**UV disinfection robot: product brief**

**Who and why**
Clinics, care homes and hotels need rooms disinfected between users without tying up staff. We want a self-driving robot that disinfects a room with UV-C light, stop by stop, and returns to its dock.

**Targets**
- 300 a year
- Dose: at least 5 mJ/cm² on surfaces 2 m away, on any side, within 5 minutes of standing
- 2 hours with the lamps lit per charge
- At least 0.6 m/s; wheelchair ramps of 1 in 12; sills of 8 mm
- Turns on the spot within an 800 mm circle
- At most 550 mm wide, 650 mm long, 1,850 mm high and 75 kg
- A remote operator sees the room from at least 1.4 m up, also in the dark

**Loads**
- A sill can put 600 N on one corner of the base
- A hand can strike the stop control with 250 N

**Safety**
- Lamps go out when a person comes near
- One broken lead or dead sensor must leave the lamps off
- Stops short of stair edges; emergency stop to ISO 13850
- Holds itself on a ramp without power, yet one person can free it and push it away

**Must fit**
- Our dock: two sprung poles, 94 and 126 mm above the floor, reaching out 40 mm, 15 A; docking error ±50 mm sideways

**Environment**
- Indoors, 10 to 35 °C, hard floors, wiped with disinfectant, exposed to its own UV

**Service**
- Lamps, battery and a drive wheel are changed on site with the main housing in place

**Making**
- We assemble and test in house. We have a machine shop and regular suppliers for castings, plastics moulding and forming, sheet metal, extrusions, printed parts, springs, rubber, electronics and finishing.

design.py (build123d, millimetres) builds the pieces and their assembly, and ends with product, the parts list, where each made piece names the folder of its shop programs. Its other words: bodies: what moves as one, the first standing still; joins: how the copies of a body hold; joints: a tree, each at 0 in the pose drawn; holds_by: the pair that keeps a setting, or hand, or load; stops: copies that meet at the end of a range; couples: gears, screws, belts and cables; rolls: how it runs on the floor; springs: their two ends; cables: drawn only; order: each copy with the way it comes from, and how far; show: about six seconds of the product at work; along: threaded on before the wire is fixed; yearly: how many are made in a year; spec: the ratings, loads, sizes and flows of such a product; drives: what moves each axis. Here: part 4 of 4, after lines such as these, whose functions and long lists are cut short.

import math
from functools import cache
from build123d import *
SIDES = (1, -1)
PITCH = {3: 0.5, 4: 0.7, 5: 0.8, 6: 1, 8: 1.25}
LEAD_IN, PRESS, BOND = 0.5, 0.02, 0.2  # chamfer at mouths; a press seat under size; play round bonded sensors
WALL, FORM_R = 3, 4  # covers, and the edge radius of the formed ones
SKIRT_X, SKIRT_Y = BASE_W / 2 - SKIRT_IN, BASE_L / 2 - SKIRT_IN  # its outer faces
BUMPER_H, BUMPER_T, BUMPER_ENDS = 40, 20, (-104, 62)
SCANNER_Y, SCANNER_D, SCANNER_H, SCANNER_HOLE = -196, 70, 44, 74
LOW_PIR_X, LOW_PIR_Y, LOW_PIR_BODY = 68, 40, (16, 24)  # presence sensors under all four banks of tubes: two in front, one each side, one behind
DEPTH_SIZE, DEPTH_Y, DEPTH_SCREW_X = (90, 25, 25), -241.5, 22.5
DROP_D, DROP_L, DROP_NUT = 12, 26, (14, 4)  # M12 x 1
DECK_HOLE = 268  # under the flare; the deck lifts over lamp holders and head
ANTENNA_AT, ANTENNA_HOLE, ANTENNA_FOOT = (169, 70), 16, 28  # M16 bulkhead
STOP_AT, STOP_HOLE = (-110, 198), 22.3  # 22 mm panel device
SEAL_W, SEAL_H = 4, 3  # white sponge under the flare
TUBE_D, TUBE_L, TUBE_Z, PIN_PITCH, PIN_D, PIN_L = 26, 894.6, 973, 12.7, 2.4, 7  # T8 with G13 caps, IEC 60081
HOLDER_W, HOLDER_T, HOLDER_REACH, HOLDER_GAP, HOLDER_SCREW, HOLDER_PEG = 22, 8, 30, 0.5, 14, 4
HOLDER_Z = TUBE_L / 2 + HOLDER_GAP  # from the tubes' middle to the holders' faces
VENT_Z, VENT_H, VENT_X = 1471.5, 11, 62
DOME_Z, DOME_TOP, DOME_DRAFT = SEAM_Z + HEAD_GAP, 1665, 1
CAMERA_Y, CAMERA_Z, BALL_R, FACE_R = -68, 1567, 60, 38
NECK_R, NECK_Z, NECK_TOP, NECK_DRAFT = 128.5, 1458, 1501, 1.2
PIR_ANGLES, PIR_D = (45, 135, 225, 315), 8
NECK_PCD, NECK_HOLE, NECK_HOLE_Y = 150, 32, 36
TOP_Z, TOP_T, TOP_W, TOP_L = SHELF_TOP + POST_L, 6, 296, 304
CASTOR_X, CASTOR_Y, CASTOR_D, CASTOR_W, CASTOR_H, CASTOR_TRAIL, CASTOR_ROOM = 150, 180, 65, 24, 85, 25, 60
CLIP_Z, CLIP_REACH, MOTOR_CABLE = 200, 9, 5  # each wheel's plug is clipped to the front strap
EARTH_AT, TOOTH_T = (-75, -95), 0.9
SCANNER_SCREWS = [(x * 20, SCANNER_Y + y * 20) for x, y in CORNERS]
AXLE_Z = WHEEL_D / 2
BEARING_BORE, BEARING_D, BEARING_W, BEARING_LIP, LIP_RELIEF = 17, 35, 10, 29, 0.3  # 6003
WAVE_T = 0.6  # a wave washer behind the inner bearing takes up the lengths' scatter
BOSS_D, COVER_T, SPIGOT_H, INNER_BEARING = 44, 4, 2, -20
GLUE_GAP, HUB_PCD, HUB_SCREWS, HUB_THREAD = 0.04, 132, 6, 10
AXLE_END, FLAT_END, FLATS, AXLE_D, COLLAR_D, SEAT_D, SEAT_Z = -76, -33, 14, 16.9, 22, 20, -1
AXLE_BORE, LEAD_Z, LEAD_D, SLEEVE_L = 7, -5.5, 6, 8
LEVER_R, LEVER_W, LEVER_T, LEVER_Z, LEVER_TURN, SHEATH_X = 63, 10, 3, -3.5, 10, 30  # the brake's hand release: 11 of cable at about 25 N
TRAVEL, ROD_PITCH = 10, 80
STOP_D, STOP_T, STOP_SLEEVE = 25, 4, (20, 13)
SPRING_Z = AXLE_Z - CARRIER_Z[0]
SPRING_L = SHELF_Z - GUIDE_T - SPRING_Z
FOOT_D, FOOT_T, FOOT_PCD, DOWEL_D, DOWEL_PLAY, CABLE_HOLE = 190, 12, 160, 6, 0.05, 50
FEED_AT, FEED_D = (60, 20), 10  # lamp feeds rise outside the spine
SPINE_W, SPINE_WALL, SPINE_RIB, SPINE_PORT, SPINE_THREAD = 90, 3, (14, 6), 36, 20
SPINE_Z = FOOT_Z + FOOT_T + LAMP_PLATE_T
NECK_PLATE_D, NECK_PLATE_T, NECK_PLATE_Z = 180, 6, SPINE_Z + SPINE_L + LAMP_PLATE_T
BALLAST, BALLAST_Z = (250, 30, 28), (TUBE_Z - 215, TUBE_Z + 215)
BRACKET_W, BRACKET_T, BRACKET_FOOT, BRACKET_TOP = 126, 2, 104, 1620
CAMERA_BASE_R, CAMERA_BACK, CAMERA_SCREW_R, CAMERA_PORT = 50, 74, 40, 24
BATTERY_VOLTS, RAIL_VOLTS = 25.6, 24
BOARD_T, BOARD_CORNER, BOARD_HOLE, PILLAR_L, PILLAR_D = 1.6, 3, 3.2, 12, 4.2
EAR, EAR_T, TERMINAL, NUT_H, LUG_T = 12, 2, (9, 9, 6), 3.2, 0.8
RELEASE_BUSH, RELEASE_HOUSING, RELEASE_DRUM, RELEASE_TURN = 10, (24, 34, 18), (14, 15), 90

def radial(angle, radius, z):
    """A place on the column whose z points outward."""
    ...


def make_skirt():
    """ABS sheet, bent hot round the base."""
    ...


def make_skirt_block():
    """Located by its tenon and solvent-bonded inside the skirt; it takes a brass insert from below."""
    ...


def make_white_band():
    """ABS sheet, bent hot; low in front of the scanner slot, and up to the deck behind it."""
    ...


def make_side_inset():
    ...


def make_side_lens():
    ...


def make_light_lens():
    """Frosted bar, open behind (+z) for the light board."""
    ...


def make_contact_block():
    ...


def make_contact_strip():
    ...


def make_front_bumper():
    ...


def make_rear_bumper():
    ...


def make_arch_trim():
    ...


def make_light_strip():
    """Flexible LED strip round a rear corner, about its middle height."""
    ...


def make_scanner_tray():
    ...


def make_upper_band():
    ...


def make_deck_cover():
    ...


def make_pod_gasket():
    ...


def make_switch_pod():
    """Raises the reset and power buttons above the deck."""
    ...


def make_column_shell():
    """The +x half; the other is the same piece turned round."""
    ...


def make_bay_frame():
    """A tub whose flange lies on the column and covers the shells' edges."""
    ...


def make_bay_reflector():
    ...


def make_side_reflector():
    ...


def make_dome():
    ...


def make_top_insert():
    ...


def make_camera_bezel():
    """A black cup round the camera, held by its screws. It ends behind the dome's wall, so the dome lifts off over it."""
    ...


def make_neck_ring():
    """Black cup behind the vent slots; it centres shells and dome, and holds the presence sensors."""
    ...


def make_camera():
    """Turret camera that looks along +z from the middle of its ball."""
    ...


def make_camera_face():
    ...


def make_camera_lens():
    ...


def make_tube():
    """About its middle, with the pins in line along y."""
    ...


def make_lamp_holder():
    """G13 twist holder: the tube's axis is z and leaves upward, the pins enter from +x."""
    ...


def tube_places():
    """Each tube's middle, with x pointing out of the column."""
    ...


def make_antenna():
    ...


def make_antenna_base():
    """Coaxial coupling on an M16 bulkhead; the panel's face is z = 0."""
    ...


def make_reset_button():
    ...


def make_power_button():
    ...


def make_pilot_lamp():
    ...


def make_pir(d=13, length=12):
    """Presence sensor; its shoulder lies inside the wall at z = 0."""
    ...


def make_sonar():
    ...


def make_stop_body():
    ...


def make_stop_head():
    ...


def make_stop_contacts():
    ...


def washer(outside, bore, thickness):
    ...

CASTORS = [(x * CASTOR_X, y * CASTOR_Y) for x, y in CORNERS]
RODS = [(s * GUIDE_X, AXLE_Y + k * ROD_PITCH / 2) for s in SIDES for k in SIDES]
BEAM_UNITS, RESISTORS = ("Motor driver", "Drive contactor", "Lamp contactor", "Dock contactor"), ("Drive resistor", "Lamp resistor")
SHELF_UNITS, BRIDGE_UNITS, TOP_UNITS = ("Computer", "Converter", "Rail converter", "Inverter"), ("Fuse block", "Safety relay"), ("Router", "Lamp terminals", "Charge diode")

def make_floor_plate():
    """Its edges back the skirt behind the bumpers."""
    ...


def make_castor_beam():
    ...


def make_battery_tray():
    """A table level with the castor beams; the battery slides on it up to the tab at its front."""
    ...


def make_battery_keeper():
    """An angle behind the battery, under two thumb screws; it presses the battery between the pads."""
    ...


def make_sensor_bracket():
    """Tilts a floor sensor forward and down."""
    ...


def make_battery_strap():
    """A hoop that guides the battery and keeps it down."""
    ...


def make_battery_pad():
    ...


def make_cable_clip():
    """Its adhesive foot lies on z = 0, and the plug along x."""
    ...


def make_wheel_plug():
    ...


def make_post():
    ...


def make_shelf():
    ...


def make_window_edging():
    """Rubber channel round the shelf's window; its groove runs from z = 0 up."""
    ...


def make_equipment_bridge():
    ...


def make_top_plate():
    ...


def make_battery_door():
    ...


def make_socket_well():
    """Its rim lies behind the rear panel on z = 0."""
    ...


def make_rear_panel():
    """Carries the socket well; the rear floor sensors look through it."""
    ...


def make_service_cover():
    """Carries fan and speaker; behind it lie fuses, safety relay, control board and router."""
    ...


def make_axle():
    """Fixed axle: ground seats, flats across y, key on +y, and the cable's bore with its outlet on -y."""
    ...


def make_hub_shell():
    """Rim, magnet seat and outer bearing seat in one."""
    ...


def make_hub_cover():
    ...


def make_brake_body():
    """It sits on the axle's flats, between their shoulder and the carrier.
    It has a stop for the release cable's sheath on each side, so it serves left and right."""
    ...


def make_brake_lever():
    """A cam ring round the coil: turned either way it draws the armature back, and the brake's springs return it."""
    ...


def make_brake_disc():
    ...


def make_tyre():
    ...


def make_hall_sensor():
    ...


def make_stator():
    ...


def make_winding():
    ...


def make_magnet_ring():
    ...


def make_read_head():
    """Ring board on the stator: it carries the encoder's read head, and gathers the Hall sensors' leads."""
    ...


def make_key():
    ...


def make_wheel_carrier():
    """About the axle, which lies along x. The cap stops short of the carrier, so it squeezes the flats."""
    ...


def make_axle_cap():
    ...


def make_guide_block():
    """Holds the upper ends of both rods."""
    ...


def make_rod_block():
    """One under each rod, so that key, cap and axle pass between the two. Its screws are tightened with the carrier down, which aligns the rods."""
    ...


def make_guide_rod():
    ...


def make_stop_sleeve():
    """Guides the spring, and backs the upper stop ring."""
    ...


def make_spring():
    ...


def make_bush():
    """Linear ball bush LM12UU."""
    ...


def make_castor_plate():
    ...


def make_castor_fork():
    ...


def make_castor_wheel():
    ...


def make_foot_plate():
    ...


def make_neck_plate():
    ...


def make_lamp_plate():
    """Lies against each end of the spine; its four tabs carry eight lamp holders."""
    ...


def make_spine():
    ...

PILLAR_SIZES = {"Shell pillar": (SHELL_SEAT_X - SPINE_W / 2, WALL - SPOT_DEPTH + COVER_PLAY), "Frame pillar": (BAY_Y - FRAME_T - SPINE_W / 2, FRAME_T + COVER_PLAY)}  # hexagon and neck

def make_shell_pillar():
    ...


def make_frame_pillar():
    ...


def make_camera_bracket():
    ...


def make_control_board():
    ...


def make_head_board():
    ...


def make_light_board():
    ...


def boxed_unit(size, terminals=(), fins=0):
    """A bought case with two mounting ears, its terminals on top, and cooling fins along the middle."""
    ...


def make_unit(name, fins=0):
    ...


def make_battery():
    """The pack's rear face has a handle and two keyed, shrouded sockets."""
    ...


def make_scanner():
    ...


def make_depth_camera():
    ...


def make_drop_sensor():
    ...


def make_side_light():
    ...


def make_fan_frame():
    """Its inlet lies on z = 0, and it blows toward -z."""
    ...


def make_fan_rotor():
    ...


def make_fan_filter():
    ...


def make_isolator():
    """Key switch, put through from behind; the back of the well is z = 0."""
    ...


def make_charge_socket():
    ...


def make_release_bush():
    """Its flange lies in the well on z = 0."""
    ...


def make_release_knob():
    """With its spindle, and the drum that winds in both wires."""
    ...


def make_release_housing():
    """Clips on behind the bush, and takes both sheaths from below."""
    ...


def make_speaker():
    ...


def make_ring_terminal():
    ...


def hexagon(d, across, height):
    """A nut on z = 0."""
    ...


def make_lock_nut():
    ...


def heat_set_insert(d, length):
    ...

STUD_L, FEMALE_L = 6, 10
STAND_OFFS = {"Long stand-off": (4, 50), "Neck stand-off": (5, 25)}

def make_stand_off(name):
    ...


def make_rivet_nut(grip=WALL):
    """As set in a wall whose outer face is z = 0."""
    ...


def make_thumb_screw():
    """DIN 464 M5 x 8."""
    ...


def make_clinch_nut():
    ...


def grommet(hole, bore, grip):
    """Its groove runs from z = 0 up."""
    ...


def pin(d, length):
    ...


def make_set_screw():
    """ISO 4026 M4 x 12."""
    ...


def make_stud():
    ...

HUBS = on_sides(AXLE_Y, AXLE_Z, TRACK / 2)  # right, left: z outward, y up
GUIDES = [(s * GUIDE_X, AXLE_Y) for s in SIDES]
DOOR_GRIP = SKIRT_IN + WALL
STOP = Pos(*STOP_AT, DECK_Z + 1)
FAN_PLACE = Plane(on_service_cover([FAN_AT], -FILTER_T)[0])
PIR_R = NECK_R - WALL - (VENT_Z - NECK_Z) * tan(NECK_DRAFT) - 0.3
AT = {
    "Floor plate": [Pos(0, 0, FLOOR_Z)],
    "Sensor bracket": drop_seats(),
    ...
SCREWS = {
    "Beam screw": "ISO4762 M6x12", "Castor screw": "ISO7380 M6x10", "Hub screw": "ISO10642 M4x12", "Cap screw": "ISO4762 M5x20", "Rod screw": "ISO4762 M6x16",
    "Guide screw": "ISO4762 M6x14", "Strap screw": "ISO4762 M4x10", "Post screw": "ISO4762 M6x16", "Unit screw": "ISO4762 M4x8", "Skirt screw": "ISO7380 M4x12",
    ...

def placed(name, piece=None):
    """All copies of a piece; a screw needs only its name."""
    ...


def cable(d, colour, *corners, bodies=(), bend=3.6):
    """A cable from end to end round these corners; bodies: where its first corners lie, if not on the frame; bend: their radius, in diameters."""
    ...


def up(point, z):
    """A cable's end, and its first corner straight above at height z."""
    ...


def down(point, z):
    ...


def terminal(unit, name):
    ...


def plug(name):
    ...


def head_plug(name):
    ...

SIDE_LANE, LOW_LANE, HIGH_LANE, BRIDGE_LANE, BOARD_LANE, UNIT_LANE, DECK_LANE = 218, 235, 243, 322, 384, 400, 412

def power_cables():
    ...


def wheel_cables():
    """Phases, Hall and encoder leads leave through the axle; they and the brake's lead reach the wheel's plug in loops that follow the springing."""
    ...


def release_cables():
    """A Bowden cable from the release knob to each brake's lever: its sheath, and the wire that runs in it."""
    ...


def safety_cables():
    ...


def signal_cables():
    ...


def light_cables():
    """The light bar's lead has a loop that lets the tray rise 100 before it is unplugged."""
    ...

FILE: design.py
def lamp_cables():
    """Each ballast has its own feed from the lamp terminals, and a pair of leads to each end of its two tubes."""
    runs, top, tubes = [], SPINE_W / 2 + BALLAST[2], tube_places()
    for half, s in enumerate(SIDES):
        turned_round = lambda corners: [(s * x, s * y, z) for x, y, z in corners]
        for k, (z, y) in enumerate(zip(BALLAST_Z, (FEED_AT[1], -FEED_AT[1]))):
            end = z - BALLAST[0] / 2
            rise = [(FEED_AT[0], y, DECK_LANE - 8 * k), (FEED_AT[0], y, end - 60), (FEED_AT[0], y / 3, end - 25), (FEED_AT[0], y / 3, end)]
            runs.append(cable(5, "black", *up(terminal("Lamp terminals", f"ballast {2 * half + k + 1}"), DECK_LANE - 8 * k), *turned_round(rise)))
        for k, lane in enumerate((-10, -13.2, 10, 13.2)):
            back, z = (tubes[k + 1] * Pos(-HOLDER_REACH - HOLDER_PEG, 0)).position, BALLAST_Z[k // 2]
            for end in SIDES:
                height = lambda reach: TUBE_Z + end * reach
                seat = HOLDER_Z + HOLDER_T / 2
                if k == 2:  # the side tube
                    start = [(back.X, 0, height(seat)), (top - 2, 0, height(seat)), (top - 2, lane, height(seat - 35))]
                else:
                    y = math.copysign(SPINE_W / 2 + 4, back.Y)
                    start = [(back.X, back.Y, height(seat)), (back.X, y, height(seat)), (back.X, y, height(seat - 25)), (top + 2, y, height(seat - 40 + 8 * k % 16))]
                lug = z + end * (BALLAST[0] / 2 - 15)
                runs.append(cable(3, "white", *turned_round([*start, (top + 12, lane, height(seat - 75)), (top + 12, lane, lug), (top, lane, lug)])))
    return runs


def head_cables():
    hole = lambda x, y: [(x, NECK_HOLE_Y + y, NECK_TOP - 8), (x, NECK_HOLE_Y + y, NECK_TOP + 36)]
    back = CAMERA_Y + CAMERA_BACK
    runs = [
        cable(3.5, "grey", *up(plug("head"), 400), (-10, 10, 430), (-10, 10, NECK_PLATE_Z - 4), *hole(-8, -6), *down(head_plug("base"), NECK_TOP + 36)),
        cable(4, "yellow", *up(terminal("Safety relay", "presence"), UNIT_LANE + 4), (10, 10, UNIT_LANE + 4), (10, 10, NECK_PLATE_Z - 4), *hole(7, -5), *down(head_plug("safety"), NECK_TOP + 36)),
        cable(4, "blue", *up(terminal("Router", "camera"), DECK_LANE), (0, 14, DECK_LANE), (0, 14, NECK_PLATE_Z - 4), (0, NECK_HOLE_Y - 8, NECK_TOP - 8), (0, NECK_HOLE_Y - 8, CAMERA_Z - 4), (0, back, CAMERA_Z - 4)),
        cable(3, "black", *up(head_plug("camera"), CAMERA_Z + 5), (4, 30, CAMERA_Z + 5), (4, back, CAMERA_Z + 5)),
    ]
    for k, (angle, (x, y)) in enumerate(zip(PIR_ANGLES, ((11, 4), (-11, 4), (-4, 9), (4, 9)))):
        at = lambda turn, radius, z: tuple(radial(angle + turn, radius, z).position)
        swing = 20 if angle in (135, 315) else -20
        runs.append(cable(2, "grey", at(0, PIR_R - 12, VENT_Z), at(0, PIR_R - 22, VENT_Z), at(swing, 92, NECK_TOP - 14), (x, NECK_HOLE_Y + y, NECK_TOP - 14),
                          (x, NECK_HOLE_Y + y, NECK_TOP + 28), *down(head_plug(f"presence {k + 1}"), NECK_TOP + 28)))
    return runs


if __name__ == "__main__":
    assembly = Compound(children=[
        *placed("Floor plate", make_floor_plate()),  # Floor plate
        *placed("Sensor bracket", make_sensor_bracket()),  # Sensor bracket
        *placed("Bracket screw"),  # Bracket screw
        *placed("Drop sensor", make_drop_sensor()),  # Drop sensor
        *placed("Sensor nut", hexagon(DROP_D, *DROP_NUT)),  # Sensor nut
        *placed("Castor beam", make_castor_beam()),  # Castor beam
        *placed("Beam screw"),  # Beam screw
        *placed("Castor plate", make_castor_plate()),  # Castor plate
        *placed("Castor fork", make_castor_fork()),  # Castor fork
        *placed("Castor wheel", make_castor_wheel()),  # Castor wheel
        *placed("Castor screw"),  # Castor screw
        *placed("Axle", make_axle()),  # Axle
        *placed("Hub shell", make_hub_shell()),  # Hub shell
        *placed("Hub cover", make_hub_cover()),  # Hub cover
        *placed("Tyre", make_tyre()),  # Tyre
        *placed("Stator", make_stator()),  # Stator
        *placed("Winding", make_winding()),  # Winding
        *placed("Magnet ring", make_magnet_ring()),  # Magnet ring
        *placed("Stator key", make_key()),  # Stator key
        *placed("Outlet sleeve", washer(LEAD_D + 0.2, 4.4, SLEEVE_L)),  # Outlet sleeve
        *placed("Axle sleeve", washer(AXLE_BORE + 0.2, MOTOR_CABLE, SLEEVE_L)),  # Axle sleeve
        *placed("Read head", make_read_head()),  # Read head
        *placed("Hall sensor", make_hall_sensor()),  # Hall sensor
        *placed("Wave washer", washer(COLLAR_D, BEARING_BORE + BOND, WAVE_T)),  # Wave washer
        *placed("Brake body", make_brake_body()),  # Brake body
        *placed("Brake disc", make_brake_disc()),  # Brake disc
        *placed("Brake lever", make_brake_lever()),  # Brake lever
        *placed("Encoder ring", washer(BOSS_D + 10, BOSS_D + GLUE_GAP, 6)),  # Encoder ring
        *placed("Bearing inner ring", washer(22.8, BEARING_BORE, BEARING_W)),  # Bearing inner ring
        *placed("Bearing outer ring", washer(BEARING_D, 22.9, BEARING_W)),  # Bearing outer ring
        *placed("Hub screw"),  # Hub screw
        *placed("Wheel carrier", make_wheel_carrier()),  # Wheel carrier
        *placed("Axle cap", make_axle_cap()),  # Axle cap
        *placed("Cap screw"),  # Cap screw
        *placed("Bush", make_bush()),  # Bush
        *placed("Guide block", make_guide_block()),  # Guide block
        *placed("Rod block", make_rod_block()),  # Rod block
        *placed("Guide rod", make_guide_rod()),  # Guide rod
        *placed("Rod screw"),  # Rod screw
        *placed("Guide screw"),  # Guide screw
        *placed("Spring", make_spring()),  # Spring
        *placed("Stop ring", washer(STOP_D, 11.6, STOP_T)),  # Stop ring
        *placed("Stop sleeve", make_stop_sleeve()),  # Stop sleeve
        *placed("Battery tray", make_battery_tray()),  # Battery tray
        *placed("Battery keeper", make_battery_keeper()),  # Battery keeper
        *placed("Battery screw", make_thumb_screw()),  # Battery screw
        *placed("Battery", make_battery()),  # Battery
        *placed("Battery strap", make_battery_strap()),  # Battery strap
        *placed("Battery pad", make_battery_pad()),  # Battery pad
        *placed("Cable clip", make_cable_clip()),  # Cable clip
        *placed("Wheel plug", make_wheel_plug()),  # Wheel plug
        *placed("Strap screw"),  # Strap screw
        *placed("Post", make_post()),  # Post
        *placed("Post screw"),  # Post screw
        *placed("Motor driver", make_unit("Motor driver", 15)),  # Motor driver
        *placed("Fuse block", make_unit("Fuse block")),  # Fuse block
        *placed("Drive contactor", make_unit("Drive contactor")),  # Drive contactor
        *placed("Lamp contactor", make_unit("Lamp contactor")),  # Lamp contactor
        *placed("Dock contactor", make_unit("Dock contactor")),  # Dock contactor
        *placed("Computer", make_unit("Computer", 17)),  # Computer
        *placed("Converter", make_unit("Converter")),  # Converter
        *placed("Rail converter", make_unit("Rail converter")),  # Rail converter
        *placed("Drive resistor", make_unit("Drive resistor")),  # Drive resistor
        *placed("Lamp resistor", make_unit("Lamp resistor")),  # Lamp resistor
        *placed("Lamp terminals", make_unit("Lamp terminals")),  # Lamp terminals
        *placed("Resistor screw"),  # Resistor screw
        *placed("Safety relay", make_unit("Safety relay")),  # Safety relay
        *placed("Inverter", make_unit("Inverter", 15)),  # Inverter
        *placed("Router", make_unit("Router")),  # Router
        *placed("Charge diode", make_unit("Charge diode")),  # Charge diode
        *placed("Unit screw"),  # Unit screw
        *placed("Skirt", make_skirt()),  # Skirt
        *placed("White band", make_white_band()),  # White band
        *placed("Front bumper", make_front_bumper()),  # Front bumper
        *placed("Rear bumper", make_rear_bumper()),  # Rear bumper
        *placed("Scanner tray", make_scanner_tray()),  # Scanner tray
        *placed("Upper band", make_upper_band()),  # Upper band
        *placed("Deck cover", make_deck_cover()),  # Deck cover
        *placed("Neck ring", make_neck_ring()),  # Neck ring
        *placed("Dome", make_dome()),  # Dome
        *placed("Top insert", make_top_insert()),  # Top insert
        *placed("Camera bezel", make_camera_bezel()),  # Camera bezel
        *placed("Skirt block", make_skirt_block()),  # Skirt block
        *placed("Block insert", heat_set_insert(4, 8)),  # Block insert
        *placed("Skirt screw"),  # Skirt screw
        *placed("Side inset", make_side_inset()),  # Side inset
        *placed("Side lens", make_side_lens()),  # Side lens
        *placed("Side light", make_side_light()),  # Side light
        *placed("Arch trim", make_arch_trim()),  # Arch trim
        *placed("Light strip", make_light_strip()),  # Light strip
        *placed("Contact block", make_contact_block()),  # Contact block
        *placed("Contact strip", make_contact_strip()),  # Contact strip
        *placed("Contact stud", make_stud()),  # Contact stud
        *placed("Ring terminal", make_ring_terminal()),  # Ring terminal
        *placed("Contact nut", hexagon(4, 7, NUT_H)),  # Contact nut
        *placed("Contact lock nut", make_lock_nut()),  # Contact lock nut
        *placed("Earth stud", make_stud()),  # Earth stud
        *placed("Tooth washer", washer(8, 4.3, TOOTH_T)),  # Tooth washer
        *placed("Earth nut", make_lock_nut()),  # Earth nut
        *placed("Rivet nut", make_rivet_nut()),  # Rivet nut
        *placed("Long rivet nut", make_rivet_nut(DOOR_GRIP)),  # Long rivet nut
        *placed("Shelf", make_shelf()),  # Shelf
        *placed("Window edging", make_window_edging()),  # Window edging
        *placed("Scanner", make_scanner()),  # Scanner
        *placed("Scanner screw"),  # Scanner screw
        *placed("Board pillar", washer(PILLAR_D, 3, PILLAR_L)),  # Board pillar
        *placed("Control board", make_control_board()),  # Control board
        *placed("Board screw"),  # Board screw
        *placed("Equipment bridge", make_equipment_bridge()),  # Equipment bridge
        *placed("Clinch nut", make_clinch_nut()),  # Clinch nut
        *placed("Bridge screw"),  # Bridge screw
        *placed("Long stand-off", make_stand_off("Long stand-off")),  # Long stand-off
        *placed("Tray screw"),  # Tray screw
        *placed("Pilot lamp", make_pilot_lamp()),  # Pilot lamp
        *placed("Light lens", make_light_lens()),  # Light lens
        *placed("Light board", make_light_board()),  # Light board
        *placed("Lens screw"),  # Lens screw
        *placed("Depth camera", make_depth_camera()),  # Depth camera
        *placed("Depth screw"),  # Depth screw
        *placed("Sonar", make_sonar()),  # Sonar
        *placed("Low presence sensor", make_pir(*LOW_PIR_BODY)),  # Low presence sensor
        *placed("Top plate", make_top_plate()),  # Top plate
        *placed("Plate screw"),  # Plate screw
        *placed("Dowel", pin(DOWEL_D, 16)),  # Dowel
        *placed("Foot plate", make_foot_plate()),  # Foot plate
        *placed("Foot screw"),  # Foot screw
        *placed("Lamp plate", make_lamp_plate()),  # Lamp plate
        *placed("Feed grommet", grommet(FEED_D, 6.5, SPINE_Z - TOP_Z)),  # Feed grommet
        *placed("Spine", make_spine()),  # Spine
        *placed("Lower spine screw"),  # Lower spine screw
        *placed("Upper spine screw"),  # Upper spine screw
        *placed("Neck plate", make_neck_plate()),  # Neck plate
        *placed("Ballast", boxed_unit(BALLAST)),  # Ballast
        *placed("Ballast screw"),  # Ballast screw
        *placed("Pillar stud", make_set_screw()),  # Pillar stud
        *placed("Shell pillar", make_shell_pillar()),  # Shell pillar
        *placed("Frame pillar", make_frame_pillar()),  # Frame pillar
        *placed("Deck screw"),  # Deck screw
        *placed("Antenna base", make_antenna_base()),  # Antenna base
        *placed("Antenna", make_antenna()),  # Antenna
        *placed("Deck seal", washer(DECK_HOLE + 2 * SEAL_W, DECK_HOLE, SEAL_H)),  # Deck seal
        *placed("Pod gasket", make_pod_gasket()),  # Pod gasket
        *placed("Switch pod", make_switch_pod()),  # Switch pod
        *placed("Wall insert", heat_set_insert(3, WALL)),  # Wall insert
        *placed("Pod screw"),  # Pod screw
        *placed("Reset button", make_reset_button()),  # Reset button
        *placed("Power button", make_power_button()),  # Power button
        *placed("Panel nut", hexagon(16, 19, 3)),  # Panel nut
        *placed("Stop legend", washer(60, STOP_HOLE, 1)),  # Stop legend
        *placed("Stop body", make_stop_body()),  # Stop body
        *placed("Stop head", make_stop_head()),  # Stop head
        *placed("Stop nut", washer(29, 22, 6)),  # Stop nut
        *placed("Stop contacts", make_stop_contacts()),  # Stop contacts
        *placed("Lamp holder", make_lamp_holder()),  # Lamp holder
        *placed("Holder screw"),  # Holder screw
        *placed("Neck stand-off", make_stand_off("Neck stand-off")),  # Neck stand-off
        *placed("Presence sensor", make_pir()),  # Presence sensor
        *placed("Camera bracket", make_camera_bracket()),  # Camera bracket
        *placed("Neck screw"),  # Neck screw
        *placed("Neck grommet", grommet(NECK_HOLE, NECK_HOLE - 4, WALL + BRACKET_T)),  # Neck grommet
        *placed("Head board", make_head_board()),  # Head board
        *placed("Camera", make_camera()),  # Camera
        *placed("Camera face", make_camera_face()),  # Camera face
        *placed("Camera lens", make_camera_lens()),  # Camera lens
        *placed("Camera screw"),  # Camera screw
        *placed("Dome screw"),  # Dome screw
        *placed("Column shell", make_column_shell()),  # Column shell
        *placed("Bay frame", make_bay_frame()),  # Bay frame
        *placed("Side reflector", make_side_reflector()),  # Side reflector
        *placed("Bay reflector", make_bay_reflector()),  # Bay reflector
        *placed("Shell screw"),  # Shell screw
        *placed("Tube", make_tube()),  # Tube
        *placed("Rear panel", make_rear_panel()),  # Rear panel
        *placed("Battery door", make_battery_door()),  # Battery door
        *placed("Service cover", make_service_cover()),  # Service cover
        *placed("Panel screw"),  # Panel screw
        *placed("Fan filter", make_fan_filter()),  # Fan filter
        *placed("Fan frame", make_fan_frame()),  # Fan frame
        *placed("Fan rotor", make_fan_rotor()),  # Fan rotor
        *placed("Fan screw"),  # Fan screw
        *placed("Fan nut", make_lock_nut()),  # Fan nut
        *placed("Socket well", make_socket_well()),  # Socket well
        *placed("Well screw"),  # Well screw
        *placed("Release bush", make_release_bush()),  # Release bush
        *placed("Release knob", make_release_knob()),  # Release knob
        *placed("Release housing", make_release_housing()),  # Release housing

        *placed("Isolator", make_isolator()),  # Isolator
        *placed("Charge socket", make_charge_socket()),  # Charge socket
        *placed("Speaker", make_speaker()),  # Speaker
    ])


# ---------------------------------------------------------------- the product


def copies(name, *numbers):
    return [f"{name}-{n}" for n in numbers or range(1, len(AT[name]) + 1)]


def span(name, first, last):
    return copies(name, *range(first, last + 1))


def put(names, way=(0, 0, 1), travel=60):
    return {"put": [names] if isinstance(names, str) else names, "from": [round(v, 4) for v in way], "travel": travel}


def fit(name, *numbers, travel=40, side=1):
    """Steps that bring copies in along their own z, those of one direction together."""
    ways = {}
    for n in numbers or range(1, len(AT[name]) + 1):
        ways.setdefault(tuple(round(side * v, 4) for v in Plane(AT[name][n - 1]).z_dir), []).append(f"{name}-{n}")
    return [put(names, way, travel) for way, names in ways.items()]


def group(name, first, *steps):
    return {"group": name, "steps": [{"put": [first] if isinstance(first, str) else first}, *steps]}


def made(material, finish):
    return {"material": material, "finish": finish}


def bought(name, finish, grams, material="ABS", **more):
    return {"bought": name, "material": material, "finish": finish, "grams": grams, **more}


def thread(male, d, pitch, start, end, x=0, y=0):
    return {"male": male, "d": d, "pitch": pitch, "from": [x, y, start], "to": [x, y, end]}


WHITE, BLACK, ALU, ZINC, GREY = "#ece9e2 paint", "#17181a paint", "aluminium", "zinc steel", "#3a3c40 plastic"
MADE = {
    **dict.fromkeys(("Floor plate", "Castor beam"), made("mild steel S235", "#4a4d52 paint")),
    **dict.fromkeys(("Battery strap", "Lamp plate", "Sensor bracket"), made("steel DC01", ZINC)),
    **dict.fromkeys(("Axle cap", "Battery tray", "Battery keeper"), made("mild steel S235", ZINC)),
    "Axle": made("steel C45", "blackened steel"),
    **dict.fromkeys(("Hub shell", "Hub cover"), made("aluminium 6061-T6", "#17181a anodised")),
    **dict.fromkeys(("Wheel carrier", "Guide block", "Post", "Shelf", "Top plate", "Foot plate", "Neck plate"), made("aluminium 6061-T6", ALU)),
    "Guide rod": made("hardened shaft steel", "ground steel"),
    "Spring": made("spring steel", "blackened steel"),
    "Spine": made("aluminium 6063-T6", ALU),
    **dict.fromkeys(("Equipment bridge", "Camera bracket"), made("aluminium 5052-H32", ALU)),
    **dict.fromkeys(("Rear panel", "Battery door", "Service cover"), made("aluminium 5052-H32", WHITE)),
    **dict.fromkeys(("Bay reflector", "Side reflector"), made("aluminium 1050-H14", "polished aluminium")),
    **dict.fromkeys(("White band", "Deck cover", "Column shell"), made("ABS", WHITE)),
    **dict.fromkeys(("Skirt", "Skirt block", "Scanner tray", "Upper band", "Neck ring"), made("ABS", "#17181a plastic")),
    "Bay frame": made("ABS", BLACK),
    "Dome": made("PC-ABS", WHITE),
    **dict.fromkeys(("Top insert", "Camera bezel"), made("PC-ABS", "#1c1d20 plastic")),
    "Pod gasket": made("foam", "black rubber"),
    "Switch pod": made("aluminium 6061-T6", "#1f4a94 anodised"),
    "Side inset": made("acrylic", "#0c0c0e plastic"),
    **dict.fromkeys(("Side lens", "Light lens"), made("acrylic", "#5cf5b4 plastic")),
    **dict.fromkeys(("Contact block", "Stop sleeve"), made("acetal (POM)", "#17181a plastic")),
    "Contact strip": made("brass C260", "nickel"),
    **dict.fromkeys(("Control board", "Head board"), made("FR4", "green")),
    "Light board": made("FR4", "black"),
    **dict.fromkeys(("Rod block", *PILLAR_SIZES), made("aluminium 6061-T6", ALU)),
    "Socket well": made("PA12", "#17181a plastic"),
}

CASTOR = "swivel castor, top plate 60 x 60, 65 x 24 polyurethane, 70 kg"
STOP_BUTTON = "latching emergency stop mushroom 40 for a 22 mm hole, two NC channels"
FAN, TURRET = "fan with brushless hub motor, 80 x 80 x 25, 24 V 2.4 W", "daylight and thermal turret camera 12 V 6 W"
WOUND = "outer-rotor frameless motor stator 110 x 22, 24 V, 5 N m, 30 turns a tooth"
BRAKE = "slim spring-applied brake 5 N m, 24 V 10 W, 84 x 18.5, for a 30 square, with hand-release lever and its NC contact"
RELEASE = "quarter-turn cable control with detents, M16 bush, 11 stroke, for two Bowden cables"
BOUGHT = {
    **{name: {"bought": size} for name, size in SCREWS.items()},
    "Contact nut": {"bought": "ISO4032 M4"},
    **dict.fromkeys(("Fan nut", "Earth nut", "Contact lock nut"), {"bought": "ISO10511 M4"}),
    "Block insert": {"bought": "INSERT M4x8"},
    "Wall insert": {"bought": "INSERT M3x3"},
    **dict.fromkeys(("Bearing inner ring", "Bearing outer ring"), {"bought": "BEARING 6003"}),
    **dict.fromkeys(("Contact stud", "Earth stud"), {"bought": "STUD M4x16"}),
    "Board pillar": {"bought": "STANDOFF M3x12"},
    "Clinch nut": {"bought": "CLINCH M4"},
    "Dowel": {"bought": "ISO2338 6x16"},
    "Pillar stud": {"bought": "ISO4026 M4x12"},
    **{name: bought(f"male-female hexagon standoff M{d} x {length} + {STUD_L}, brass", "brass", round(0.09 * d * length), "brass",
                    threads=[thread(True, d, PITCH[d], 0, -STUD_L), thread(False, d, PITCH[d], length, length - FEMALE_L)]) for name, (d, length) in STAND_OFFS.items()},
    "Rivet nut": bought("blind rivet nut M4, flat head, sheet 0.5-3, steel", ZINC, 1.3, "steel", set=True, threads=[thread(False, 4, 0.7, -3, -9)]),
    "Long rivet nut": bought("blind rivet nut M4, flat head, sheet 3.5-6.5, steel", ZINC, 1.6, "steel", set=True, threads=[thread(False, 4, 0.7, -DOOR_GRIP, -DOOR_GRIP - 6)]),
    "Battery screw": bought("knurled thumb screw DIN 464 M5 x 8", ZINC, 15, "steel", threads=[thread(True, 5, 0.8, 0, -8)]),
    "Sensor nut": bought("sensor nut M12 x 1", "nickel", 2, "brass", threads=[thread(False, DROP_D, 1, 0, DROP_NUT[1])]),
    "Tooth washer": bought("serrated lock washer DIN 6798 A 4.3", "stainless steel", 0.2, "stainless steel"),
    "Wave washer": bought("wave washer 17.2 x 22, 1.4 high when free", "blackened steel", 0.3, "spring steel"),
    "Panel nut": bought("panel nut M16 x 1", "nickel", 2.5, "brass", threads=[thread(False, 16, 1, 0, 3)]),
    "Ring terminal": bought("ring terminal M4, 4 mm2", "tin", 1.5, "copper"),
    "Stator key": bought("parallel key DIN 6885 A 5 x 5 x 12", "steel", 2, "steel C45"),
    "Bush": bought("linear ball bush 12 x 21 x 30, standard, 410 N", "ground steel", 32, "bearing steel"),
    "Stop ring": bought("rubber buffer washer 11.6 x 25 x 4", "black rubber", 1.8, "rubber NR"),
    "Deck seal": bought("self-adhesive silicone sponge strip 4 x 3 x 855", "#ece9e2 rubber", 4, "foam"),
    "Feed grommet": bought("sleeve grommet for a 10 hole, 21 long, bore 6.5", "black rubber", 1.5, "rubber EPDM"),
    "Neck grommet": bought("cable grommet for a 32 hole in 5 plate, bore 28", "black rubber", 2, "rubber EPDM"),
    "Window edging": bought("edge grommet for 5 plate, 450 long", "black rubber", 9, "rubber EPDM"),
    "Outlet sleeve": bought("cable sleeve grommet 4.4 x 6.2 x 8", "black rubber", 0.2, "silicone"),
    "Axle sleeve": bought("cable sleeve grommet 5 x 7.2 x 8", "black rubber", 0.2, "silicone"),
    "Cable clip": bought("self-adhesive cable clip 20 x 20 for 14 diameter", "black plastic", 1.4, "pa6"),
    "Wheel plug": bought("keyed in-line plug and socket 14 x 48, 3 poles of 15 A and 12 of 1 A", "black plastic", 14, "PA6 V0"),
    "Battery pad": bought("self-adhesive foam pad 40 x 28 x 3", "black rubber", 0.5, "foam"),
    "Castor plate": bought(CASTOR, ZINC, 95, "zinc steel"),
    "Castor fork": bought(CASTOR, ZINC, 115, "zinc steel"),
    "Castor wheel": bought(CASTOR, "dark grey plastic", 65, "polyurethane"),
    "Tyre": bought("solid rubber tyre 170 x 46 for a 140 rim", "black rubber", 340, "rubber NR"),
    "Stator": bought(WOUND, "steel", 850, "electrical steel"),
    "Winding": bought(WOUND, "copper", 380, "copper"),
    "Magnet ring": bought("outer-rotor frameless motor rotor 124 x 24, 20 magnets N42H", "nickel", 420, "steel"),
    "Read head": bought("encoder read-head board 60 with Hall inputs, 5 V", "green plastic", 12, "FR4"),
    "Hall sensor": bought("bipolar Hall sensor 4 x 3 x 1.5, 5 V", "black plastic", 0.1),
    "Brake body": bought(BRAKE, ZINC, 560, "steel"),
    "Brake disc": bought(BRAKE, "#3a3c40 plastic", 25, "friction lining"),
    "Brake lever": bought(BRAKE, ZINC, 24, "steel"),
    "Release bush": bought(RELEASE, "nickel", 20, "brass", threads=[thread(True, 16, 1, 0, -RELEASE_BUSH)]),
    "Release knob": bought(RELEASE, "yellow plastic", 10, "pa6"),
    "Release housing": bought(RELEASE, GREY, 14, "pa6"),
    "Encoder ring": bought("magnetic encoder ring 44 x 54 x 6, 1024 lines", "black plastic", 20, "steel"),
    "Battery": bought("lithium iron phosphate battery 25.6 V 44 Ah with protection board and thermistor", "#2a62b8 plastic", 11000),
    "Motor driver": bought("two-channel brushless servo driver 24 V, 2 x 15 A, 30 A peak, RS-485, with stop input and separate logic supply", "black anodised aluminium", 380, ALU),
    "Fuse block": bought("fuse block 32 V with 40 A main fuse, six blade fuses and minus bus", GREY, 160),
    **dict.fromkeys(("Drive contactor", "Lamp contactor", "Dock contactor"), bought("DC contactor 40 A with mirror contact, coil 24 V", GREY, 120)),
    **dict.fromkeys(RESISTORS, bought("aluminium-clad pre-charge resistor 47 ohm 25 W", "gold anodised aluminium", 16, ALU)),
    "Computer": bought("fanless computer 12 V 25 W", "black anodised aluminium", 900, ALU),
    "Converter": bought("DC converter 18-36 V to 12 V 60 W with remote on/off", ALU, 150, ALU),
    "Rail converter": bought("DC converter 18-36 V to 24 V 72 W with remote on/off", ALU, 150, ALU),
    "Safety relay": bought("configurable two-channel safety relay 24 V with timers, 28 inputs with test pulses, 8 outputs", "yellow plastic", 200),
    "Inverter": bought("sine inverter 24 V to 230 V 400 W with overload and earth-leakage trip and remote on/off", "#2a62b8 paint", 1000, ALU),
    "Lamp terminals": bought("covered distribution block 230 V 16 A, three poles, five ways", GREY, 70, "PA6 V0"),
    "Charge diode": bought("ideal-diode module 40 V 15 A", "black anodised aluminium", 30, ALU),
    "Router": bought("wireless router 12 V 4 W", GREY, 150),
    "Scanner": bought("laser scanner 30 m, 5 V 2 W, USB", "black plastic", 190, threads=[thread(False, 3, 0.5, 0, 7, x, y - SCANNER_Y) for x, y in SCANNER_SCREWS]),
    "Depth camera": bought("stereo depth camera 90 x 25 x 25, USB", GREY, 75, threads=[thread(False, 3, 0.5, 0, 5, s * DEPTH_SCREW_X) for s in SIDES]),
    "Sonar": bought("flanged ultrasonic sensor 14, 5 V, RS-485", "black plastic", 8),
    "Drop sensor": bought("optical distance sensor M12 x 1, 600 mm, 24 V, on while it sees the floor", "nickel", 20, "brass", threads=[thread(True, DROP_D, 1, 0, -8)]),
    "Presence sensor": bought("flanged passive infrared sensor 8, 5 V, 5 m, 100 degree cone, contact closed only while powered and seeing nobody", "black plastic", 4),
    "Low presence sensor": bought("flanged passive infrared sensor 8, 24 V, 5 m, 120 degree cone, contact closed only while powered and seeing nobody", "black plastic", 8),
    "Front bumper": bought("safety contact edge 40 x 20 x 720, switches within 2, gives 14", "#1d1e20 rubber", 480, "rubber EPDM"),
    "Rear bumper": bought("safety contact edge 40 x 20 x 800, switches within 2, gives 14", "#1d1e20 rubber", 540, "rubber EPDM"),
    "Arch trim": bought("rubber trim strip 14 x 8 x 124", "#1d1e20 rubber", 14, "rubber EPDM"),
    "Light strip": bought("flexible LED light strip 12 x 6, green, 24 V 2 W", "#5cf5b4 plastic", 25, "polyurethane"),
    "Side light": bought("LED light module, green, 24 V 0.7 W", "white plastic", 7),
    "Pilot lamp": bought("flanged pilot lamp 8 mm, red LED, 24 V", "#a01820 plastic", 3),
    "Antenna base": bought("antenna bulkhead M16 x 1 with coaxial lead", "nickel", 45, "brass", threads=[thread(True, 16, 1, 0, -16), thread(True, 12, 1, ANTENNA_FOOT, ANTENNA_FOOT + 8)]),
    "Antenna": bought("rod antenna 2.4 and 5 GHz, 20 x 154", "#e4e0d6 plastic", 35, threads=[thread(False, 12, 1, 0, 10)]),
    "Reset button": bought("sealed mushroom push button 16 mm, yellow, long neck, 1 NO", "#e0b422 plastic", 18, threads=[thread(True, 16, 1, 0, -28)]),
    "Power button": bought("sealed push button 16 mm, white, long neck, 1 NO", "white plastic", 14, threads=[thread(True, 16, 1, 0, -28)]),
    "Stop legend": bought("emergency stop legend plate 60", "yellow plastic", 3),
    "Stop body": bought(STOP_BUTTON, "black plastic", 14, "pa6", threads=[thread(True, 22, 1.5, -0.5, -13)]),
    "Stop head": bought(STOP_BUTTON, "red plastic", 14, "pa6"),
    "Stop nut": bought(STOP_BUTTON, "grey plastic", 4, "pa6", threads=[thread(False, 22, 1.5, 0, 6)]),
    "Stop contacts": bought(STOP_BUTTON, "grey plastic", 28, "pa6"),
    "Isolator": bought("battery isolator key switch 32 V 60 A, M16, key removable on and off", "red plastic", 70, threads=[thread(True, 16, 1, 0, 7)]),
    "Charge socket": bought("circular charging socket GX16, 3 poles, 7 A", "nickel", 15, "zinc", threads=[thread(True, 16, 1, 0, -14)]),
    "Speaker": bought("speaker 40 mm, 8 ohm 2 W", "black plastic", 25),
    "Fan frame": bought(FAN, "black plastic", 45, "pbt"),
    "Fan rotor": bought(FAN, "dark grey plastic", 30, "pbt"),
    "Fan filter": bought("dust screen for 80 mm fan", "black plastic", 9),
    "Ballast": bought("electronic ballast 230 V, 2 x 30 W T8", "white paint", 240, "steel"),
    "Lamp holder": bought("G13 twist lamp holder with sprung contacts, UV-proof, 30 high", "#3a3c40 plastic", 9, "PBT-GF30 V0"),
    "Tube": bought("UV-C lamp tube T8 30 W, G13, 894.6", "#dfe3e2 plastic", 125, "quartz glass"),
    "Camera": bought(TURRET, "#d9d4c8 paint", 700, ALU, threads=[thread(False, 4, 0.7, -CAMERA_BACK, 9 - CAMERA_BACK, -CAMERA_SCREW_R * math.sin(a), CAMERA_SCREW_R * math.cos(a))
                                                              for a in map(math.radians, (0, 120, 240))]),
    "Camera face": bought(TURRET, "#5a7ba6 plastic", 20, "PC"),
    "Camera lens": bought(TURRET, "#141c33 plastic", 5, "glass"),
}


def wheel_parts(k):
    pair = 2 * k - 1, 2 * k
    carrier = [f"{name}-{k}" for name in ("Wheel carrier", "Axle cap", "Axle", "Stator key", "Stator", "Winding", "Read head", "Outlet sleeve", "Axle sleeve", "Wave washer", "Brake body")]
    wheel = [f"{name}-{k}" for name in ("Hub shell", "Hub cover", "Tyre", "Magnet ring", "Encoder ring", "Brake disc")]
    return (carrier + copies("Outlet sleeve", k + 2) + span("Hall sensor", 3 * k - 2, 3 * k) + span("Cap screw", 4 * k - 3, 4 * k) + copies("Bush", *pair, *(n + 4 for n in pair)) + copies("Bearing inner ring", *pair),
            wheel + copies("Bearing outer ring", *pair) + span("Hub screw", 6 * k - 5, 6 * k))


def wheel_steps(k):
    """Hub motor, carrier and spring unit of one side."""
    s, low, high = SIDES[k - 1], (2 * k - 1, 2 * k), (2 * k + 3, 2 * k + 4)
    out, inward, below = (s, 0, 0), (-s, 0, 0), (0, 0, -1)
    bearing = lambda n: copies("Bearing inner ring", n) + copies("Bearing outer ring", n)
    return [
        group(f"stator {k}", f"Axle-{k}", put(f"Stator key-{k}"), *fit("Outlet sleeve", k), put(f"Axle sleeve-{k}", inward), put(f"Read head-{k}", out), put([f"Stator-{k}", f"Winding-{k}"], out),
              *fit("Outlet sleeve", k + 2), put(span("Hall sensor", 3 * k - 2, 3 * k), inward), put(f"Wave washer-{k}", inward, 80)),
        group(f"cover {k}", f"Hub cover-{k}", put(bearing(2 * k), out), put(f"Encoder ring-{k}", out)),
        group(f"wheel {k}", f"Hub shell-{k}", put(bearing(2 * k - 1), inward), put(f"Magnet ring-{k}", inward), put(f"Tyre-{k}", inward),
              put(f"@stator {k}", inward, 80), put(f"@cover {k}", inward, 80), *fit("Hub screw", *range(6 * k - 5, 6 * k + 1)), put([f"Brake {part}-{k}" for part in ("body", "disc", "lever")], inward)),
        group(f"carrier {k}", f"Wheel carrier-{k}", *fit("Bush", *low, *high, side=-1)),
        group(f"spring unit {k}", f"Guide block-{k}", put(copies("Guide rod", *low), below), *fit("Rod screw", *high), put(copies("Stop sleeve", *low), below, 200), put(copies("Stop ring", *high), below, 110),
              put(copies("Spring", *low), below, 200), put(f"@carrier {k}", below, 140), put(copies("Stop ring", *low), below), put(copies("Rod block", *low), below), *fit("Rod screw", *low)),
    ]


def wheel_in(k):
    """The wheel rises through the floor plate into its carrier, with all covers on."""
    return [put(f"@wheel {k}", BELOW, 200), put(f"Axle cap-{k}", BELOW, 80), *fit("Cap screw", *range(4 * k - 3, 4 * k + 1), travel=80)]


def beam_steps(k):
    castors = [put([f"Castor {part}-{n}" for part in ("plate", "fork", "wheel")], (0, 0, -1)) for n in (2 * k - 1, 2 * k)]
    return group(f"beam {k}", f"Castor beam-{k}", *castors, *fit("Castor screw", *range(8 * k - 7, 8 * k + 1)))


def tube_step(n):
    """A tube slides in with its pins in line, and is locked by a quarter turn."""
    place = Plane(AT["Tube"][n - 1])
    return {**put(f"Tube-{n}", place.x_dir, 70), "turn": {"at": [round(v, 2) for v in place.origin], "axis": [0, 0, 1], "angle": 90}}


def unit_steps(names, way=(0, 0, 1)):
    first = 2 * (BEAM_UNITS + SHELF_UNITS + BRIDGE_UNITS + TOP_UNITS).index(names[0]) + 1
    return [put([f"{name}-1" for name in names], way), *fit("Unit screw", *range(first, first + 2 * len(names)))]


AHEAD, BEHIND, BELOW, RIGHT, LEFT = (0, -1, 0), (0, 1, 0), (0, 0, -1), (1, 0, 0), (-1, 0, 0)
# Service, with the tubes in place: the service cover opens on fuses, safety relay, control board and router; the rear panel on the computer's sockets;
# the battery door on the battery, which slides out by its handle after two thumb screws. The dome lifts off after two screws.
# A wheel is changed with the base 150 up on a clamped stand, which is still to be designed; off loose blocks the robot could tip. Slide the battery out, reach in to part the wheel's plug and unhook its release cable, and undo the cap's four screws from below.
# Stop button, antenna and pod are plugged in through the service opening once the deck is down; fan and speaker have a loop for it.
ORDER = [
    {"put": ["Floor plate-1"]},
    beam_steps(1), beam_steps(2), put("@beam 1", travel=100), put("@beam 2", travel=100), *fit("Beam screw"),
    *wheel_steps(1), *wheel_steps(2), put("@spring unit 1", travel=120), put("@spring unit 2", travel=120), *fit("Guide screw", *range(1, 9)),
    group("battery tray", "Battery tray-1", put(copies("Battery pad", 1, 2), BEHIND)), put("@battery tray", travel=100),
    put(copies("Battery strap"), travel=230), *fit("Strap screw"), put(copies("Cable clip"), travel=80), put(copies("Wheel plug"), BEHIND, 30),
    *fit("Post", 1, 2, 3, 4), *fit("Post screw", 1, 2, 3, 4), *unit_steps(BEAM_UNITS), put([f"{name}-1" for name in RESISTORS]), *fit("Resistor screw"),
    *[group(f"strip {k}", f"Contact strip-{k}", put(copies("Contact stud", 2 * k - 1, 2 * k), AHEAD)) for k in (1, 2)],
    *[group(f"block {n}", f"Skirt block-{n}", *fit("Block insert", n)) for n in range(1, 9)],
    group("lower cover", "Skirt-1", *[put(f"@block {n}", -Plane(place).y_dir, 20) for n, place in enumerate(AT["Skirt block"], 1)],
          put("Contact block-1", AHEAD), put("@strip 1", AHEAD), put("@strip 2", AHEAD), *fit("Contact nut", 1, 2), *fit("Contact lock nut"), *fit("Ring terminal", 1, 2), *fit("Contact nut", 3, 4),
          put("White band-1", travel=200), *fit("Long rivet nut"), *fit("Rivet nut", *range(1, 7)), *fit("Side light", side=-1),
          *[put([f"Side inset-{k}", f"Side lens-{k}"], way) for k, way in ((1, RIGHT), (2, LEFT))]),
    put("@lower cover", travel=260), *fit("Skirt screw"), put("Front bumper-1", AHEAD, 200), put("Rear bumper-1", BEHIND, 240), *fit("Arch trim"),
    put("Light strip-1", (0.707, 0.707, 0)), put("Light strip-2", (-0.707, 0.707, 0)),
    group("shelf", "Shelf-1", *fit("Window edging"), *fit("Post", 5, 6, 7, 8), *fit("Post screw", 5, 6, 7, 8), *fit("Scanner"), *fit("Scanner screw")),
    put("@shelf", travel=120), *fit("Plate screw", 1, 2, 3, 4), *fit("Guide screw", *range(9, 13)),
    *unit_steps(SHELF_UNITS), group("bridge", "Equipment bridge-1", *fit("Clinch nut"), *fit("Board pillar", 1, 2, 3, 4, side=-1)), put("@bridge", travel=100), *fit("Bridge screw"),
    *unit_steps(BRIDGE_UNITS), *fit("Control board"), *fit("Board screw", 1, 2, 3, 4), *fit("Long stand-off"),
    group("light bar", "Light lens-1", put("Light board-1", BEHIND), *fit("Lens screw")),
    group("tray", "Scanner tray-1", *fit("Pilot lamp"), put("@light bar", AHEAD)), put("@tray", travel=260),
    *[group(f"floor sensor {n}", f"Sensor bracket-{n}", *fit("Drop sensor", n), *fit("Sensor nut", n, travel=10)) for n in range(1, 5)],
    group("upper band", "Upper band-1", *fit("Depth camera"), *fit("Depth screw"), *fit("Sonar"), *fit("Low presence sensor", side=-1),
          *[put(f"@floor sensor {n}") for n in range(1, 5)], *fit("Bracket screw")),
    put("@upper band", travel=200), *fit("Tray screw"),
    group("rear panel", "Socket well-1", *fit("Wall insert", 5, 6, 7, 8), *fit("Charge socket"), *fit("Panel nut", 5), put(["Release bush-1", "Release knob-1"], BEHIND), *fit("Panel nut", 6),
          put("Release housing-1", AHEAD), put("Isolator-1", AHEAD), *fit("Panel nut", 4), put("Rear panel-1", BEHIND), *fit("Well screw")),
    put("@rear panel", BEHIND, 90), *fit("Panel screw", 1, 2, 3, 4),
    group("top plate", "Top plate-1", *fit("Earth stud", side=-1), *fit("Tooth washer", 1), *fit("Ring terminal", 3), *fit("Tooth washer", 2), *fit("Earth nut")),
    group("spine", "Spine-1", put("Lamp plate-1", BELOW), put("Foot plate-1", BELOW), *fit("Lower spine screw"), put(copies("Dowel"), BELOW), put("@top plate", BELOW), *fit("Foot screw"), *fit("Feed grommet"),
          *unit_steps(TOP_UNITS, BELOW), put("Lamp plate-2"), put("Neck plate-1"), *fit("Upper spine screw"), *fit("Ballast"), *fit("Ballast screw")),
    put("@spine"), *fit("Plate screw", 5, 6, 7, 8),
    *fit("Pillar stud"), *fit("Shell pillar"), *fit("Frame pillar"),
    *[put(copies("Lamp holder", n, n + 8), Plane(place).x_dir) for n, place in enumerate(AT["Tube"], 1)], *fit("Holder screw"),
    *fit("Neck stand-off"), group("neck", "Neck ring-1", *fit("Wall insert", 3, 4), *fit("Presence sensor", side=-1)), put("@neck"),
    group("bracket", "Camera bracket-1", *fit("Board pillar", 5, 6, 7, 8, side=-1), *fit("Head board"), *fit("Board screw", 5, 6, 7, 8)), put("@bracket"), *fit("Neck screw"), *fit("Neck grommet"),
    put("Camera bezel-1", AHEAD), put(["Camera-1", "Camera face-1", "Camera lens-1"], AHEAD, 160), *fit("Camera screw"),
    group("deck", "Deck cover-1", *fit("Wall insert", 1, 2), put("Antenna base-1"), *fit("Panel nut", 1), *fit("Rivet nut", 7, 8, 9, 10), put("Deck seal-1"),
          put("Stop legend-1"), put(["Stop body-1", "Stop head-1"]), put("Stop nut-1", BELOW), put("Stop contacts-1", BELOW)),
    put("@deck", travel=1400), group("dome", "Dome-1", put("Top insert-1", travel=200)), put("@dome", travel=200), *fit("Dome screw"),
    {"put": ["Column shell-1"], "path": [[37, 0, 0], [0, 0, 40], [120, 0, 0]]}, put("Column shell-2", LEFT, 150), *fit("Deck screw"), *fit("Side reflector"), *fit("Shell screw", *range(1, 7)),
    put("Bay frame-1", AHEAD, 90), put("Bay frame-2", BEHIND, 90), *fit("Bay reflector", travel=80), *fit("Shell screw", *range(7, 13), travel=80),
    *[tube_step(n) for n in range(1, 9)], *fit("Antenna"),
    group("pod", "Switch pod-1", put(["Reset button-1", "Power button-1"]), *fit("Panel nut", 2, 3)), put("Pod gasket-1"), put("@pod"), *fit("Pod screw"),
    group("service cover", "Service cover-1", *fit("Fan filter", side=-1), put(["Fan frame-1", "Fan rotor-1"], -FAN_PLACE.z_dir), *fit("Fan screw"), *fit("Fan nut"), *fit("Speaker", side=-1)),
    put("@service cover", BEHIND), *fit("Panel screw", 9, 10, 11, 12),
    *wheel_in(1), *wheel_in(2),
    put("Battery-1", BEHIND, 420), group("keeper", "Battery keeper-1", put(copies("Battery pad", 3, 4), AHEAD)), put("@keeper", BEHIND, 100), *fit("Battery screw", travel=20),
    put("Battery door-1", BEHIND), *fit("Panel screw", 5, 6, 7, 8),
]


def joined(how, name, hosts):
    """Each copy of a piece to its host."""
    return [[copy, host, how] for copy, host in zip(copies(name), hosts if isinstance(hosts, list) else [hosts] * len(AT[name]))]


def each(name, times):
    return [copy for copy in copies(name) for _ in range(times)]


JOINS = [
    *joined("glue", "Bush", each("Wheel carrier", 2) * 2), *joined("press", "Stop ring", copies("Guide rod") * 2),  # the bushes with retaining compound
    *joined("glue", "Hall sensor", each("Stator", 3)), *joined("press", "Bearing outer ring", [f"Hub {part}-{k}" for k in (1, 2) for part in ("shell", "cover")]),
    *joined("press", "Stator", copies("Axle")), *joined("glue", "Read head", copies("Stator")), *joined("glue", "Magnet ring", copies("Hub shell")),
    *joined("glue", "Encoder ring", copies("Hub cover")), *joined("press", "Tyre", copies("Hub shell")),
    *[join for name in ("Skirt block", "White band", "Side inset", "Side lens", "Side light", "Arch trim", "Light strip", "Front bumper", "Rear bumper") for join in joined("glue", name, "Skirt-1")],
    *joined("press", "Contact stud", each("Contact strip", 2)), *joined("press", "Earth stud", "Top plate-1"),  # the studs are self-clinching: their heads lock in the strips
    *joined("crimp", "Rivet nut", ["White band-1"] * 6 + ["Deck cover-1"] * 4), *joined("crimp", "Long rivet nut", "White band-1"), *joined("glue", "Deck seal", "Deck cover-1"),
    *joined("press", "Board pillar", ["Equipment bridge-1"] * 4 + ["Camera bracket-1"] * 4), *joined("press", "Dowel", "Foot plate-1"), *joined("press", "Clinch nut", "Equipment bridge-1"),
    *joined("glue", "Pilot lamp", "Scanner tray-1"), *joined("glue", "Sonar", "Upper band-1"), *joined("glue", "Presence sensor", "Neck ring-1"),
    *joined("glue", "Low presence sensor", "Upper band-1"), *joined("clamp", "Wheel plug", copies("Cable clip")),
    *joined("glue", "Light lens", "Scanner tray-1"), *joined("glue", "Speaker", "Service cover-1"), *joined("glue", "Top insert", "Dome-1"),
    *joined("glue", "Battery pad", ["Battery tray-1"] * 2 + ["Battery keeper-1"] * 2), *joined("glue", "Cable clip", "Battery strap-2"),
    *joined("press", "Outlet sleeve", copies("Axle") + copies("Stator")), *joined("press", "Axle sleeve", copies("Axle")),
    *joined("press", "Block insert", copies("Skirt block")), *joined("press", "Wall insert", ["Deck cover-1"] * 2 + ["Neck ring-1"] * 2 + ["Socket well-1"] * 4),  # knurled, and melted in
    *joined("snap", "Lamp holder", copies("Tube") * 2),  # a quarter turn locks the pins in sprung contacts
]

WHEELS = list(enumerate(("right", "left"), 1))
WHEEL_SPEED = 504  # degrees a second: 0.75 m/s

product = {
    "name": "UV-C disinfection robot",
    "yearly": 300,
    "pieces": {**{name: {"folder": name.lower().replace(" ", "_"), **entry} for name, entry in MADE.items()}, **BOUGHT},
    "bodies": {
        "frame": ["Floor plate-1"],
        **{f"{side} {part}": names for k, side in WHEELS for part, names in zip(("carrier", "wheel"), wheel_parts(k))},
        **{f"castor {part} {n}": [f"Castor {part}-{n}"] for n in range(1, 5) for part in ("fork", "wheel")},
        **{f"{side} brake lever": [f"Brake lever-{k}"] for k, side in WHEELS},
        "release knob": ["Release knob-1"],
        "stop head": ["Stop head-1"],
        "fan rotor": ["Fan rotor-1"],
    },
    "joins": JOINS,
    "joints": [
        *[{"name": f"{side} springing", "type": "slide", "on": "frame", "moves": f"{side} carrier", "at": [*GUIDES[k - 1], AXLE_Z], "axis": [0, 0, 1], "range": [-TRAVEL, TRAVEL]} for k, side in WHEELS],
        *[{"name": f"{side} wheel", "type": "hinge", "on": f"{side} carrier", "moves": f"{side} wheel", "at": list(HUBS[k - 1].position), "axis": [1, 0, 0]} for k, side in WHEELS],
        *[{"name": f"castor swivel {n}", "type": "hinge", "on": "frame", "moves": f"castor fork {n}", "at": [x, y, CASTOR_H], "axis": [0, 0, 1]} for n, (x, y) in enumerate(CASTORS, 1)],
        *[{"name": f"castor wheel {n}", "type": "hinge", "on": f"castor fork {n}", "moves": f"castor wheel {n}", "at": [x, y + CASTOR_TRAIL, CASTOR_D / 2], "axis": [1, 0, 0]} for n, (x, y) in enumerate(CASTORS, 1)],
        *[{"name": f"{side} brake lever", "type": "hinge", "on": f"{side} carrier", "moves": f"{side} brake lever", "at": list(AT["Brake lever"][k - 1].position), "axis": [-1, 0, 0], "range": [0, LEVER_TURN]}
          for k, side in WHEELS],
        {"name": "brake release", "type": "hinge", "on": "frame", "moves": "release knob", "at": list(AT["Release knob"][0].position), "axis": [0, -1, 0], "range": [0, RELEASE_TURN],
         "holds_by": ["Release knob-1", "Release bush-1"]},
        {"name": "stop button", "type": "slide", "on": "frame", "moves": "stop head", "at": list(STOP.position), "axis": [0, 0, -1], "range": [0, 5], "holds_by": ["Stop head-1", "Stop body-1"]},
        {"name": "fan", "type": "hinge", "on": "frame", "moves": "fan rotor", "at": list(FAN_PLACE.origin), "axis": list(FAN_PLACE.z_dir)},
    ],
    "couples": [{"follows": f"{side} brake lever", "drive": "brake release", "ratio": LEVER_TURN / RELEASE_TURN, "cable": True} for _, side in WHEELS],
    "stops": [{"joint": f"{side} springing", "at": way * TRAVEL, "between": [f"Wheel carrier-{k}", f"Stop ring-{2 * k + 2 + 2 * way}"]} for k, side in WHEELS for way in SIDES],
    "springs": [{"copy": f"Spring-{n}", "from": ["right carrier" if x > 0 else "left carrier", [x, y, SPRING_Z]], "to": ["frame", [x, y, SPRING_Z + SPRING_L]]} for n, (x, y) in enumerate(RODS, 1)],
    "drives": [*[{"joint": f"{side} wheel", "by": [f"Stator-{k}", f"Magnet ring-{k}"], "rated": 5, "peak": 12, "speed": WHEEL_SPEED, "brake": True} for k, side in WHEELS],
               {"joint": "fan", "by": ["Fan frame-1", "Fan rotor-1"], "rated": 0.003, "peak": 0.005, "speed": 18000}],
    "rolls": {"along": [0, -1, 0], "wheels": [*[[f"{side} wheel", f"Tyre-{k}"] for k, side in WHEELS], *[[f"castor wheel {n}", f"Castor wheel-{n}"] for n in range(1, 5)]]},
    # Supply rails
    #   Battery, 20 to 29.2 V, 40 A: isolator, fuse block. Orange cables carry both poles; red and black ones run in pairs.
    #     Drive contactor, 30 A peak: motor driver; one black cable to each hub, through its wheel plug, holds its phases, Hall and encoder leads.
    #     Dock contactor, 15 A: contact strips. Charge socket, 7 A, through the charge diode, so no battery voltage stands on its pins. Converter, 2.5 A. Rail converter, 3 A.
    #   230 V, 1.2 A: inverter, lamp terminals, four ballasts, and a white pair to each lamp holder. The green lead earths the top plate, and with it frame and spine.
    #   12 V, 5 A: converter to computer and router; scanner and depth camera hang on the computer's USB.
    #   24 V regulated, 3 A: rail converter to the safety relay (both coils, both brakes at 0.42 A, floor and low presence sensors, the driver's logic) and to the control board
    #     (dock coil, fan, lights, pilot lamp, head board; 5 V for sonars and speaker). The head board makes 12 V for the camera and, on its own fuse, 5 V for the presence sensors.
    #   The power button starts both converters by their remote inputs; the control board holds them on, and lets go once the computer has halted.
    # RS-485, grey: control board, computer, motor driver, battery and sonars. The control board terminates and biases it.
    # Stop circuit, yellow: all of it ends on the safety relay, and every input is live only while all is well, so a broken lead or a dead sensor stops the robot.
    #   Drives: the stop button's two channels, both bumpers and the four floor sensors. The driver's stop input brakes at 1.8 m/s2; 0.5 s later the contactor drops and the brakes close.
    #     The drives also stay off while a brake's release contact, in its cable, is open, and while a charger is plugged in: its plug ties the socket's third pin to minus,
    #     which the control board feeds with 16 mA at most by one core and passes to the relay by another. The reset button restarts the drives, and only with both contactors open.
    #     The bumpers are the last resort: scanner and sonars slow the robot to 0.1 m/s near anything, from which it stops in 2 + 8. Nothing hard lies within 11 of their faces.
    #   Lamps: the stop button and the nine presence sensors, four in the neck and five in the base, each on a core of its own with test pulses.
    #     The reset button never arms the tubes. The operator arms them from outside the shut room, on a tablet: router, computer, and the control board's arming output.
    #     The computer passes this on only after the robot has turned once round at each of its stops, tubes dark, and the thermal camera has found no warm body. A missing picture counts as one.
    #     The relay then switches the sensors off, and all nine must open; it waits 60 s while the speaker counts down, and closes only if nobody was seen in the last 30.
    #     A person seen after that puts the tubes out and ends the arming.
    #     The relay cuts the tubes twice, by the lamp contactor and by the inverter's remote input; in transit both are off.
    #   The control board asks for drives, lamps and arming by three separate pulse trains, switched high-side to 19 V; a steady level counts as off.
    #   The mirror contacts return in the coils' cables.
    # On each board, only sockets with the same pin-out take the same plug.
    "cables": power_cables() + wheel_cables() + release_cables() + safety_cables() + signal_cables() + light_cables() + lamp_cables() + head_cables(),
    "order": ORDER,
    "show": [
        {"move": {"roll": 400}, "seconds": 1.5},
        {"light": True, "seconds": 0.5},
        {"move": {"roll": 800, "right springing": 8, "left springing": 8, "fan": 1440}, "seconds": 1.5},
        {"move": {"roll": 1000, "right springing": 0, "left springing": 0, "fan": 2160}, "seconds": 1},
        {"move": {"roll": 600, "fan": 3600, **{f"castor swivel {n}": 180 for n in range(1, 5)}}, "seconds": 2},
    ],
    "spec": {"grams": 60000, "size": [round(2 * (half + BUMPER_T)) for half in (SKIRT_X, SKIRT_Y)] + [DOME_TOP], "volts": BATTERY_VOLTS, "watts": 395, "run_hours": 2,
             "loads": [{"on": "Castor plate-1", "newtons": 600, "way": [0, 0, 1]},  # a threshold under one castor
                       {"on": "Stop head-1", "newtons": 250, "way": [0, 0, -1]}]},
}
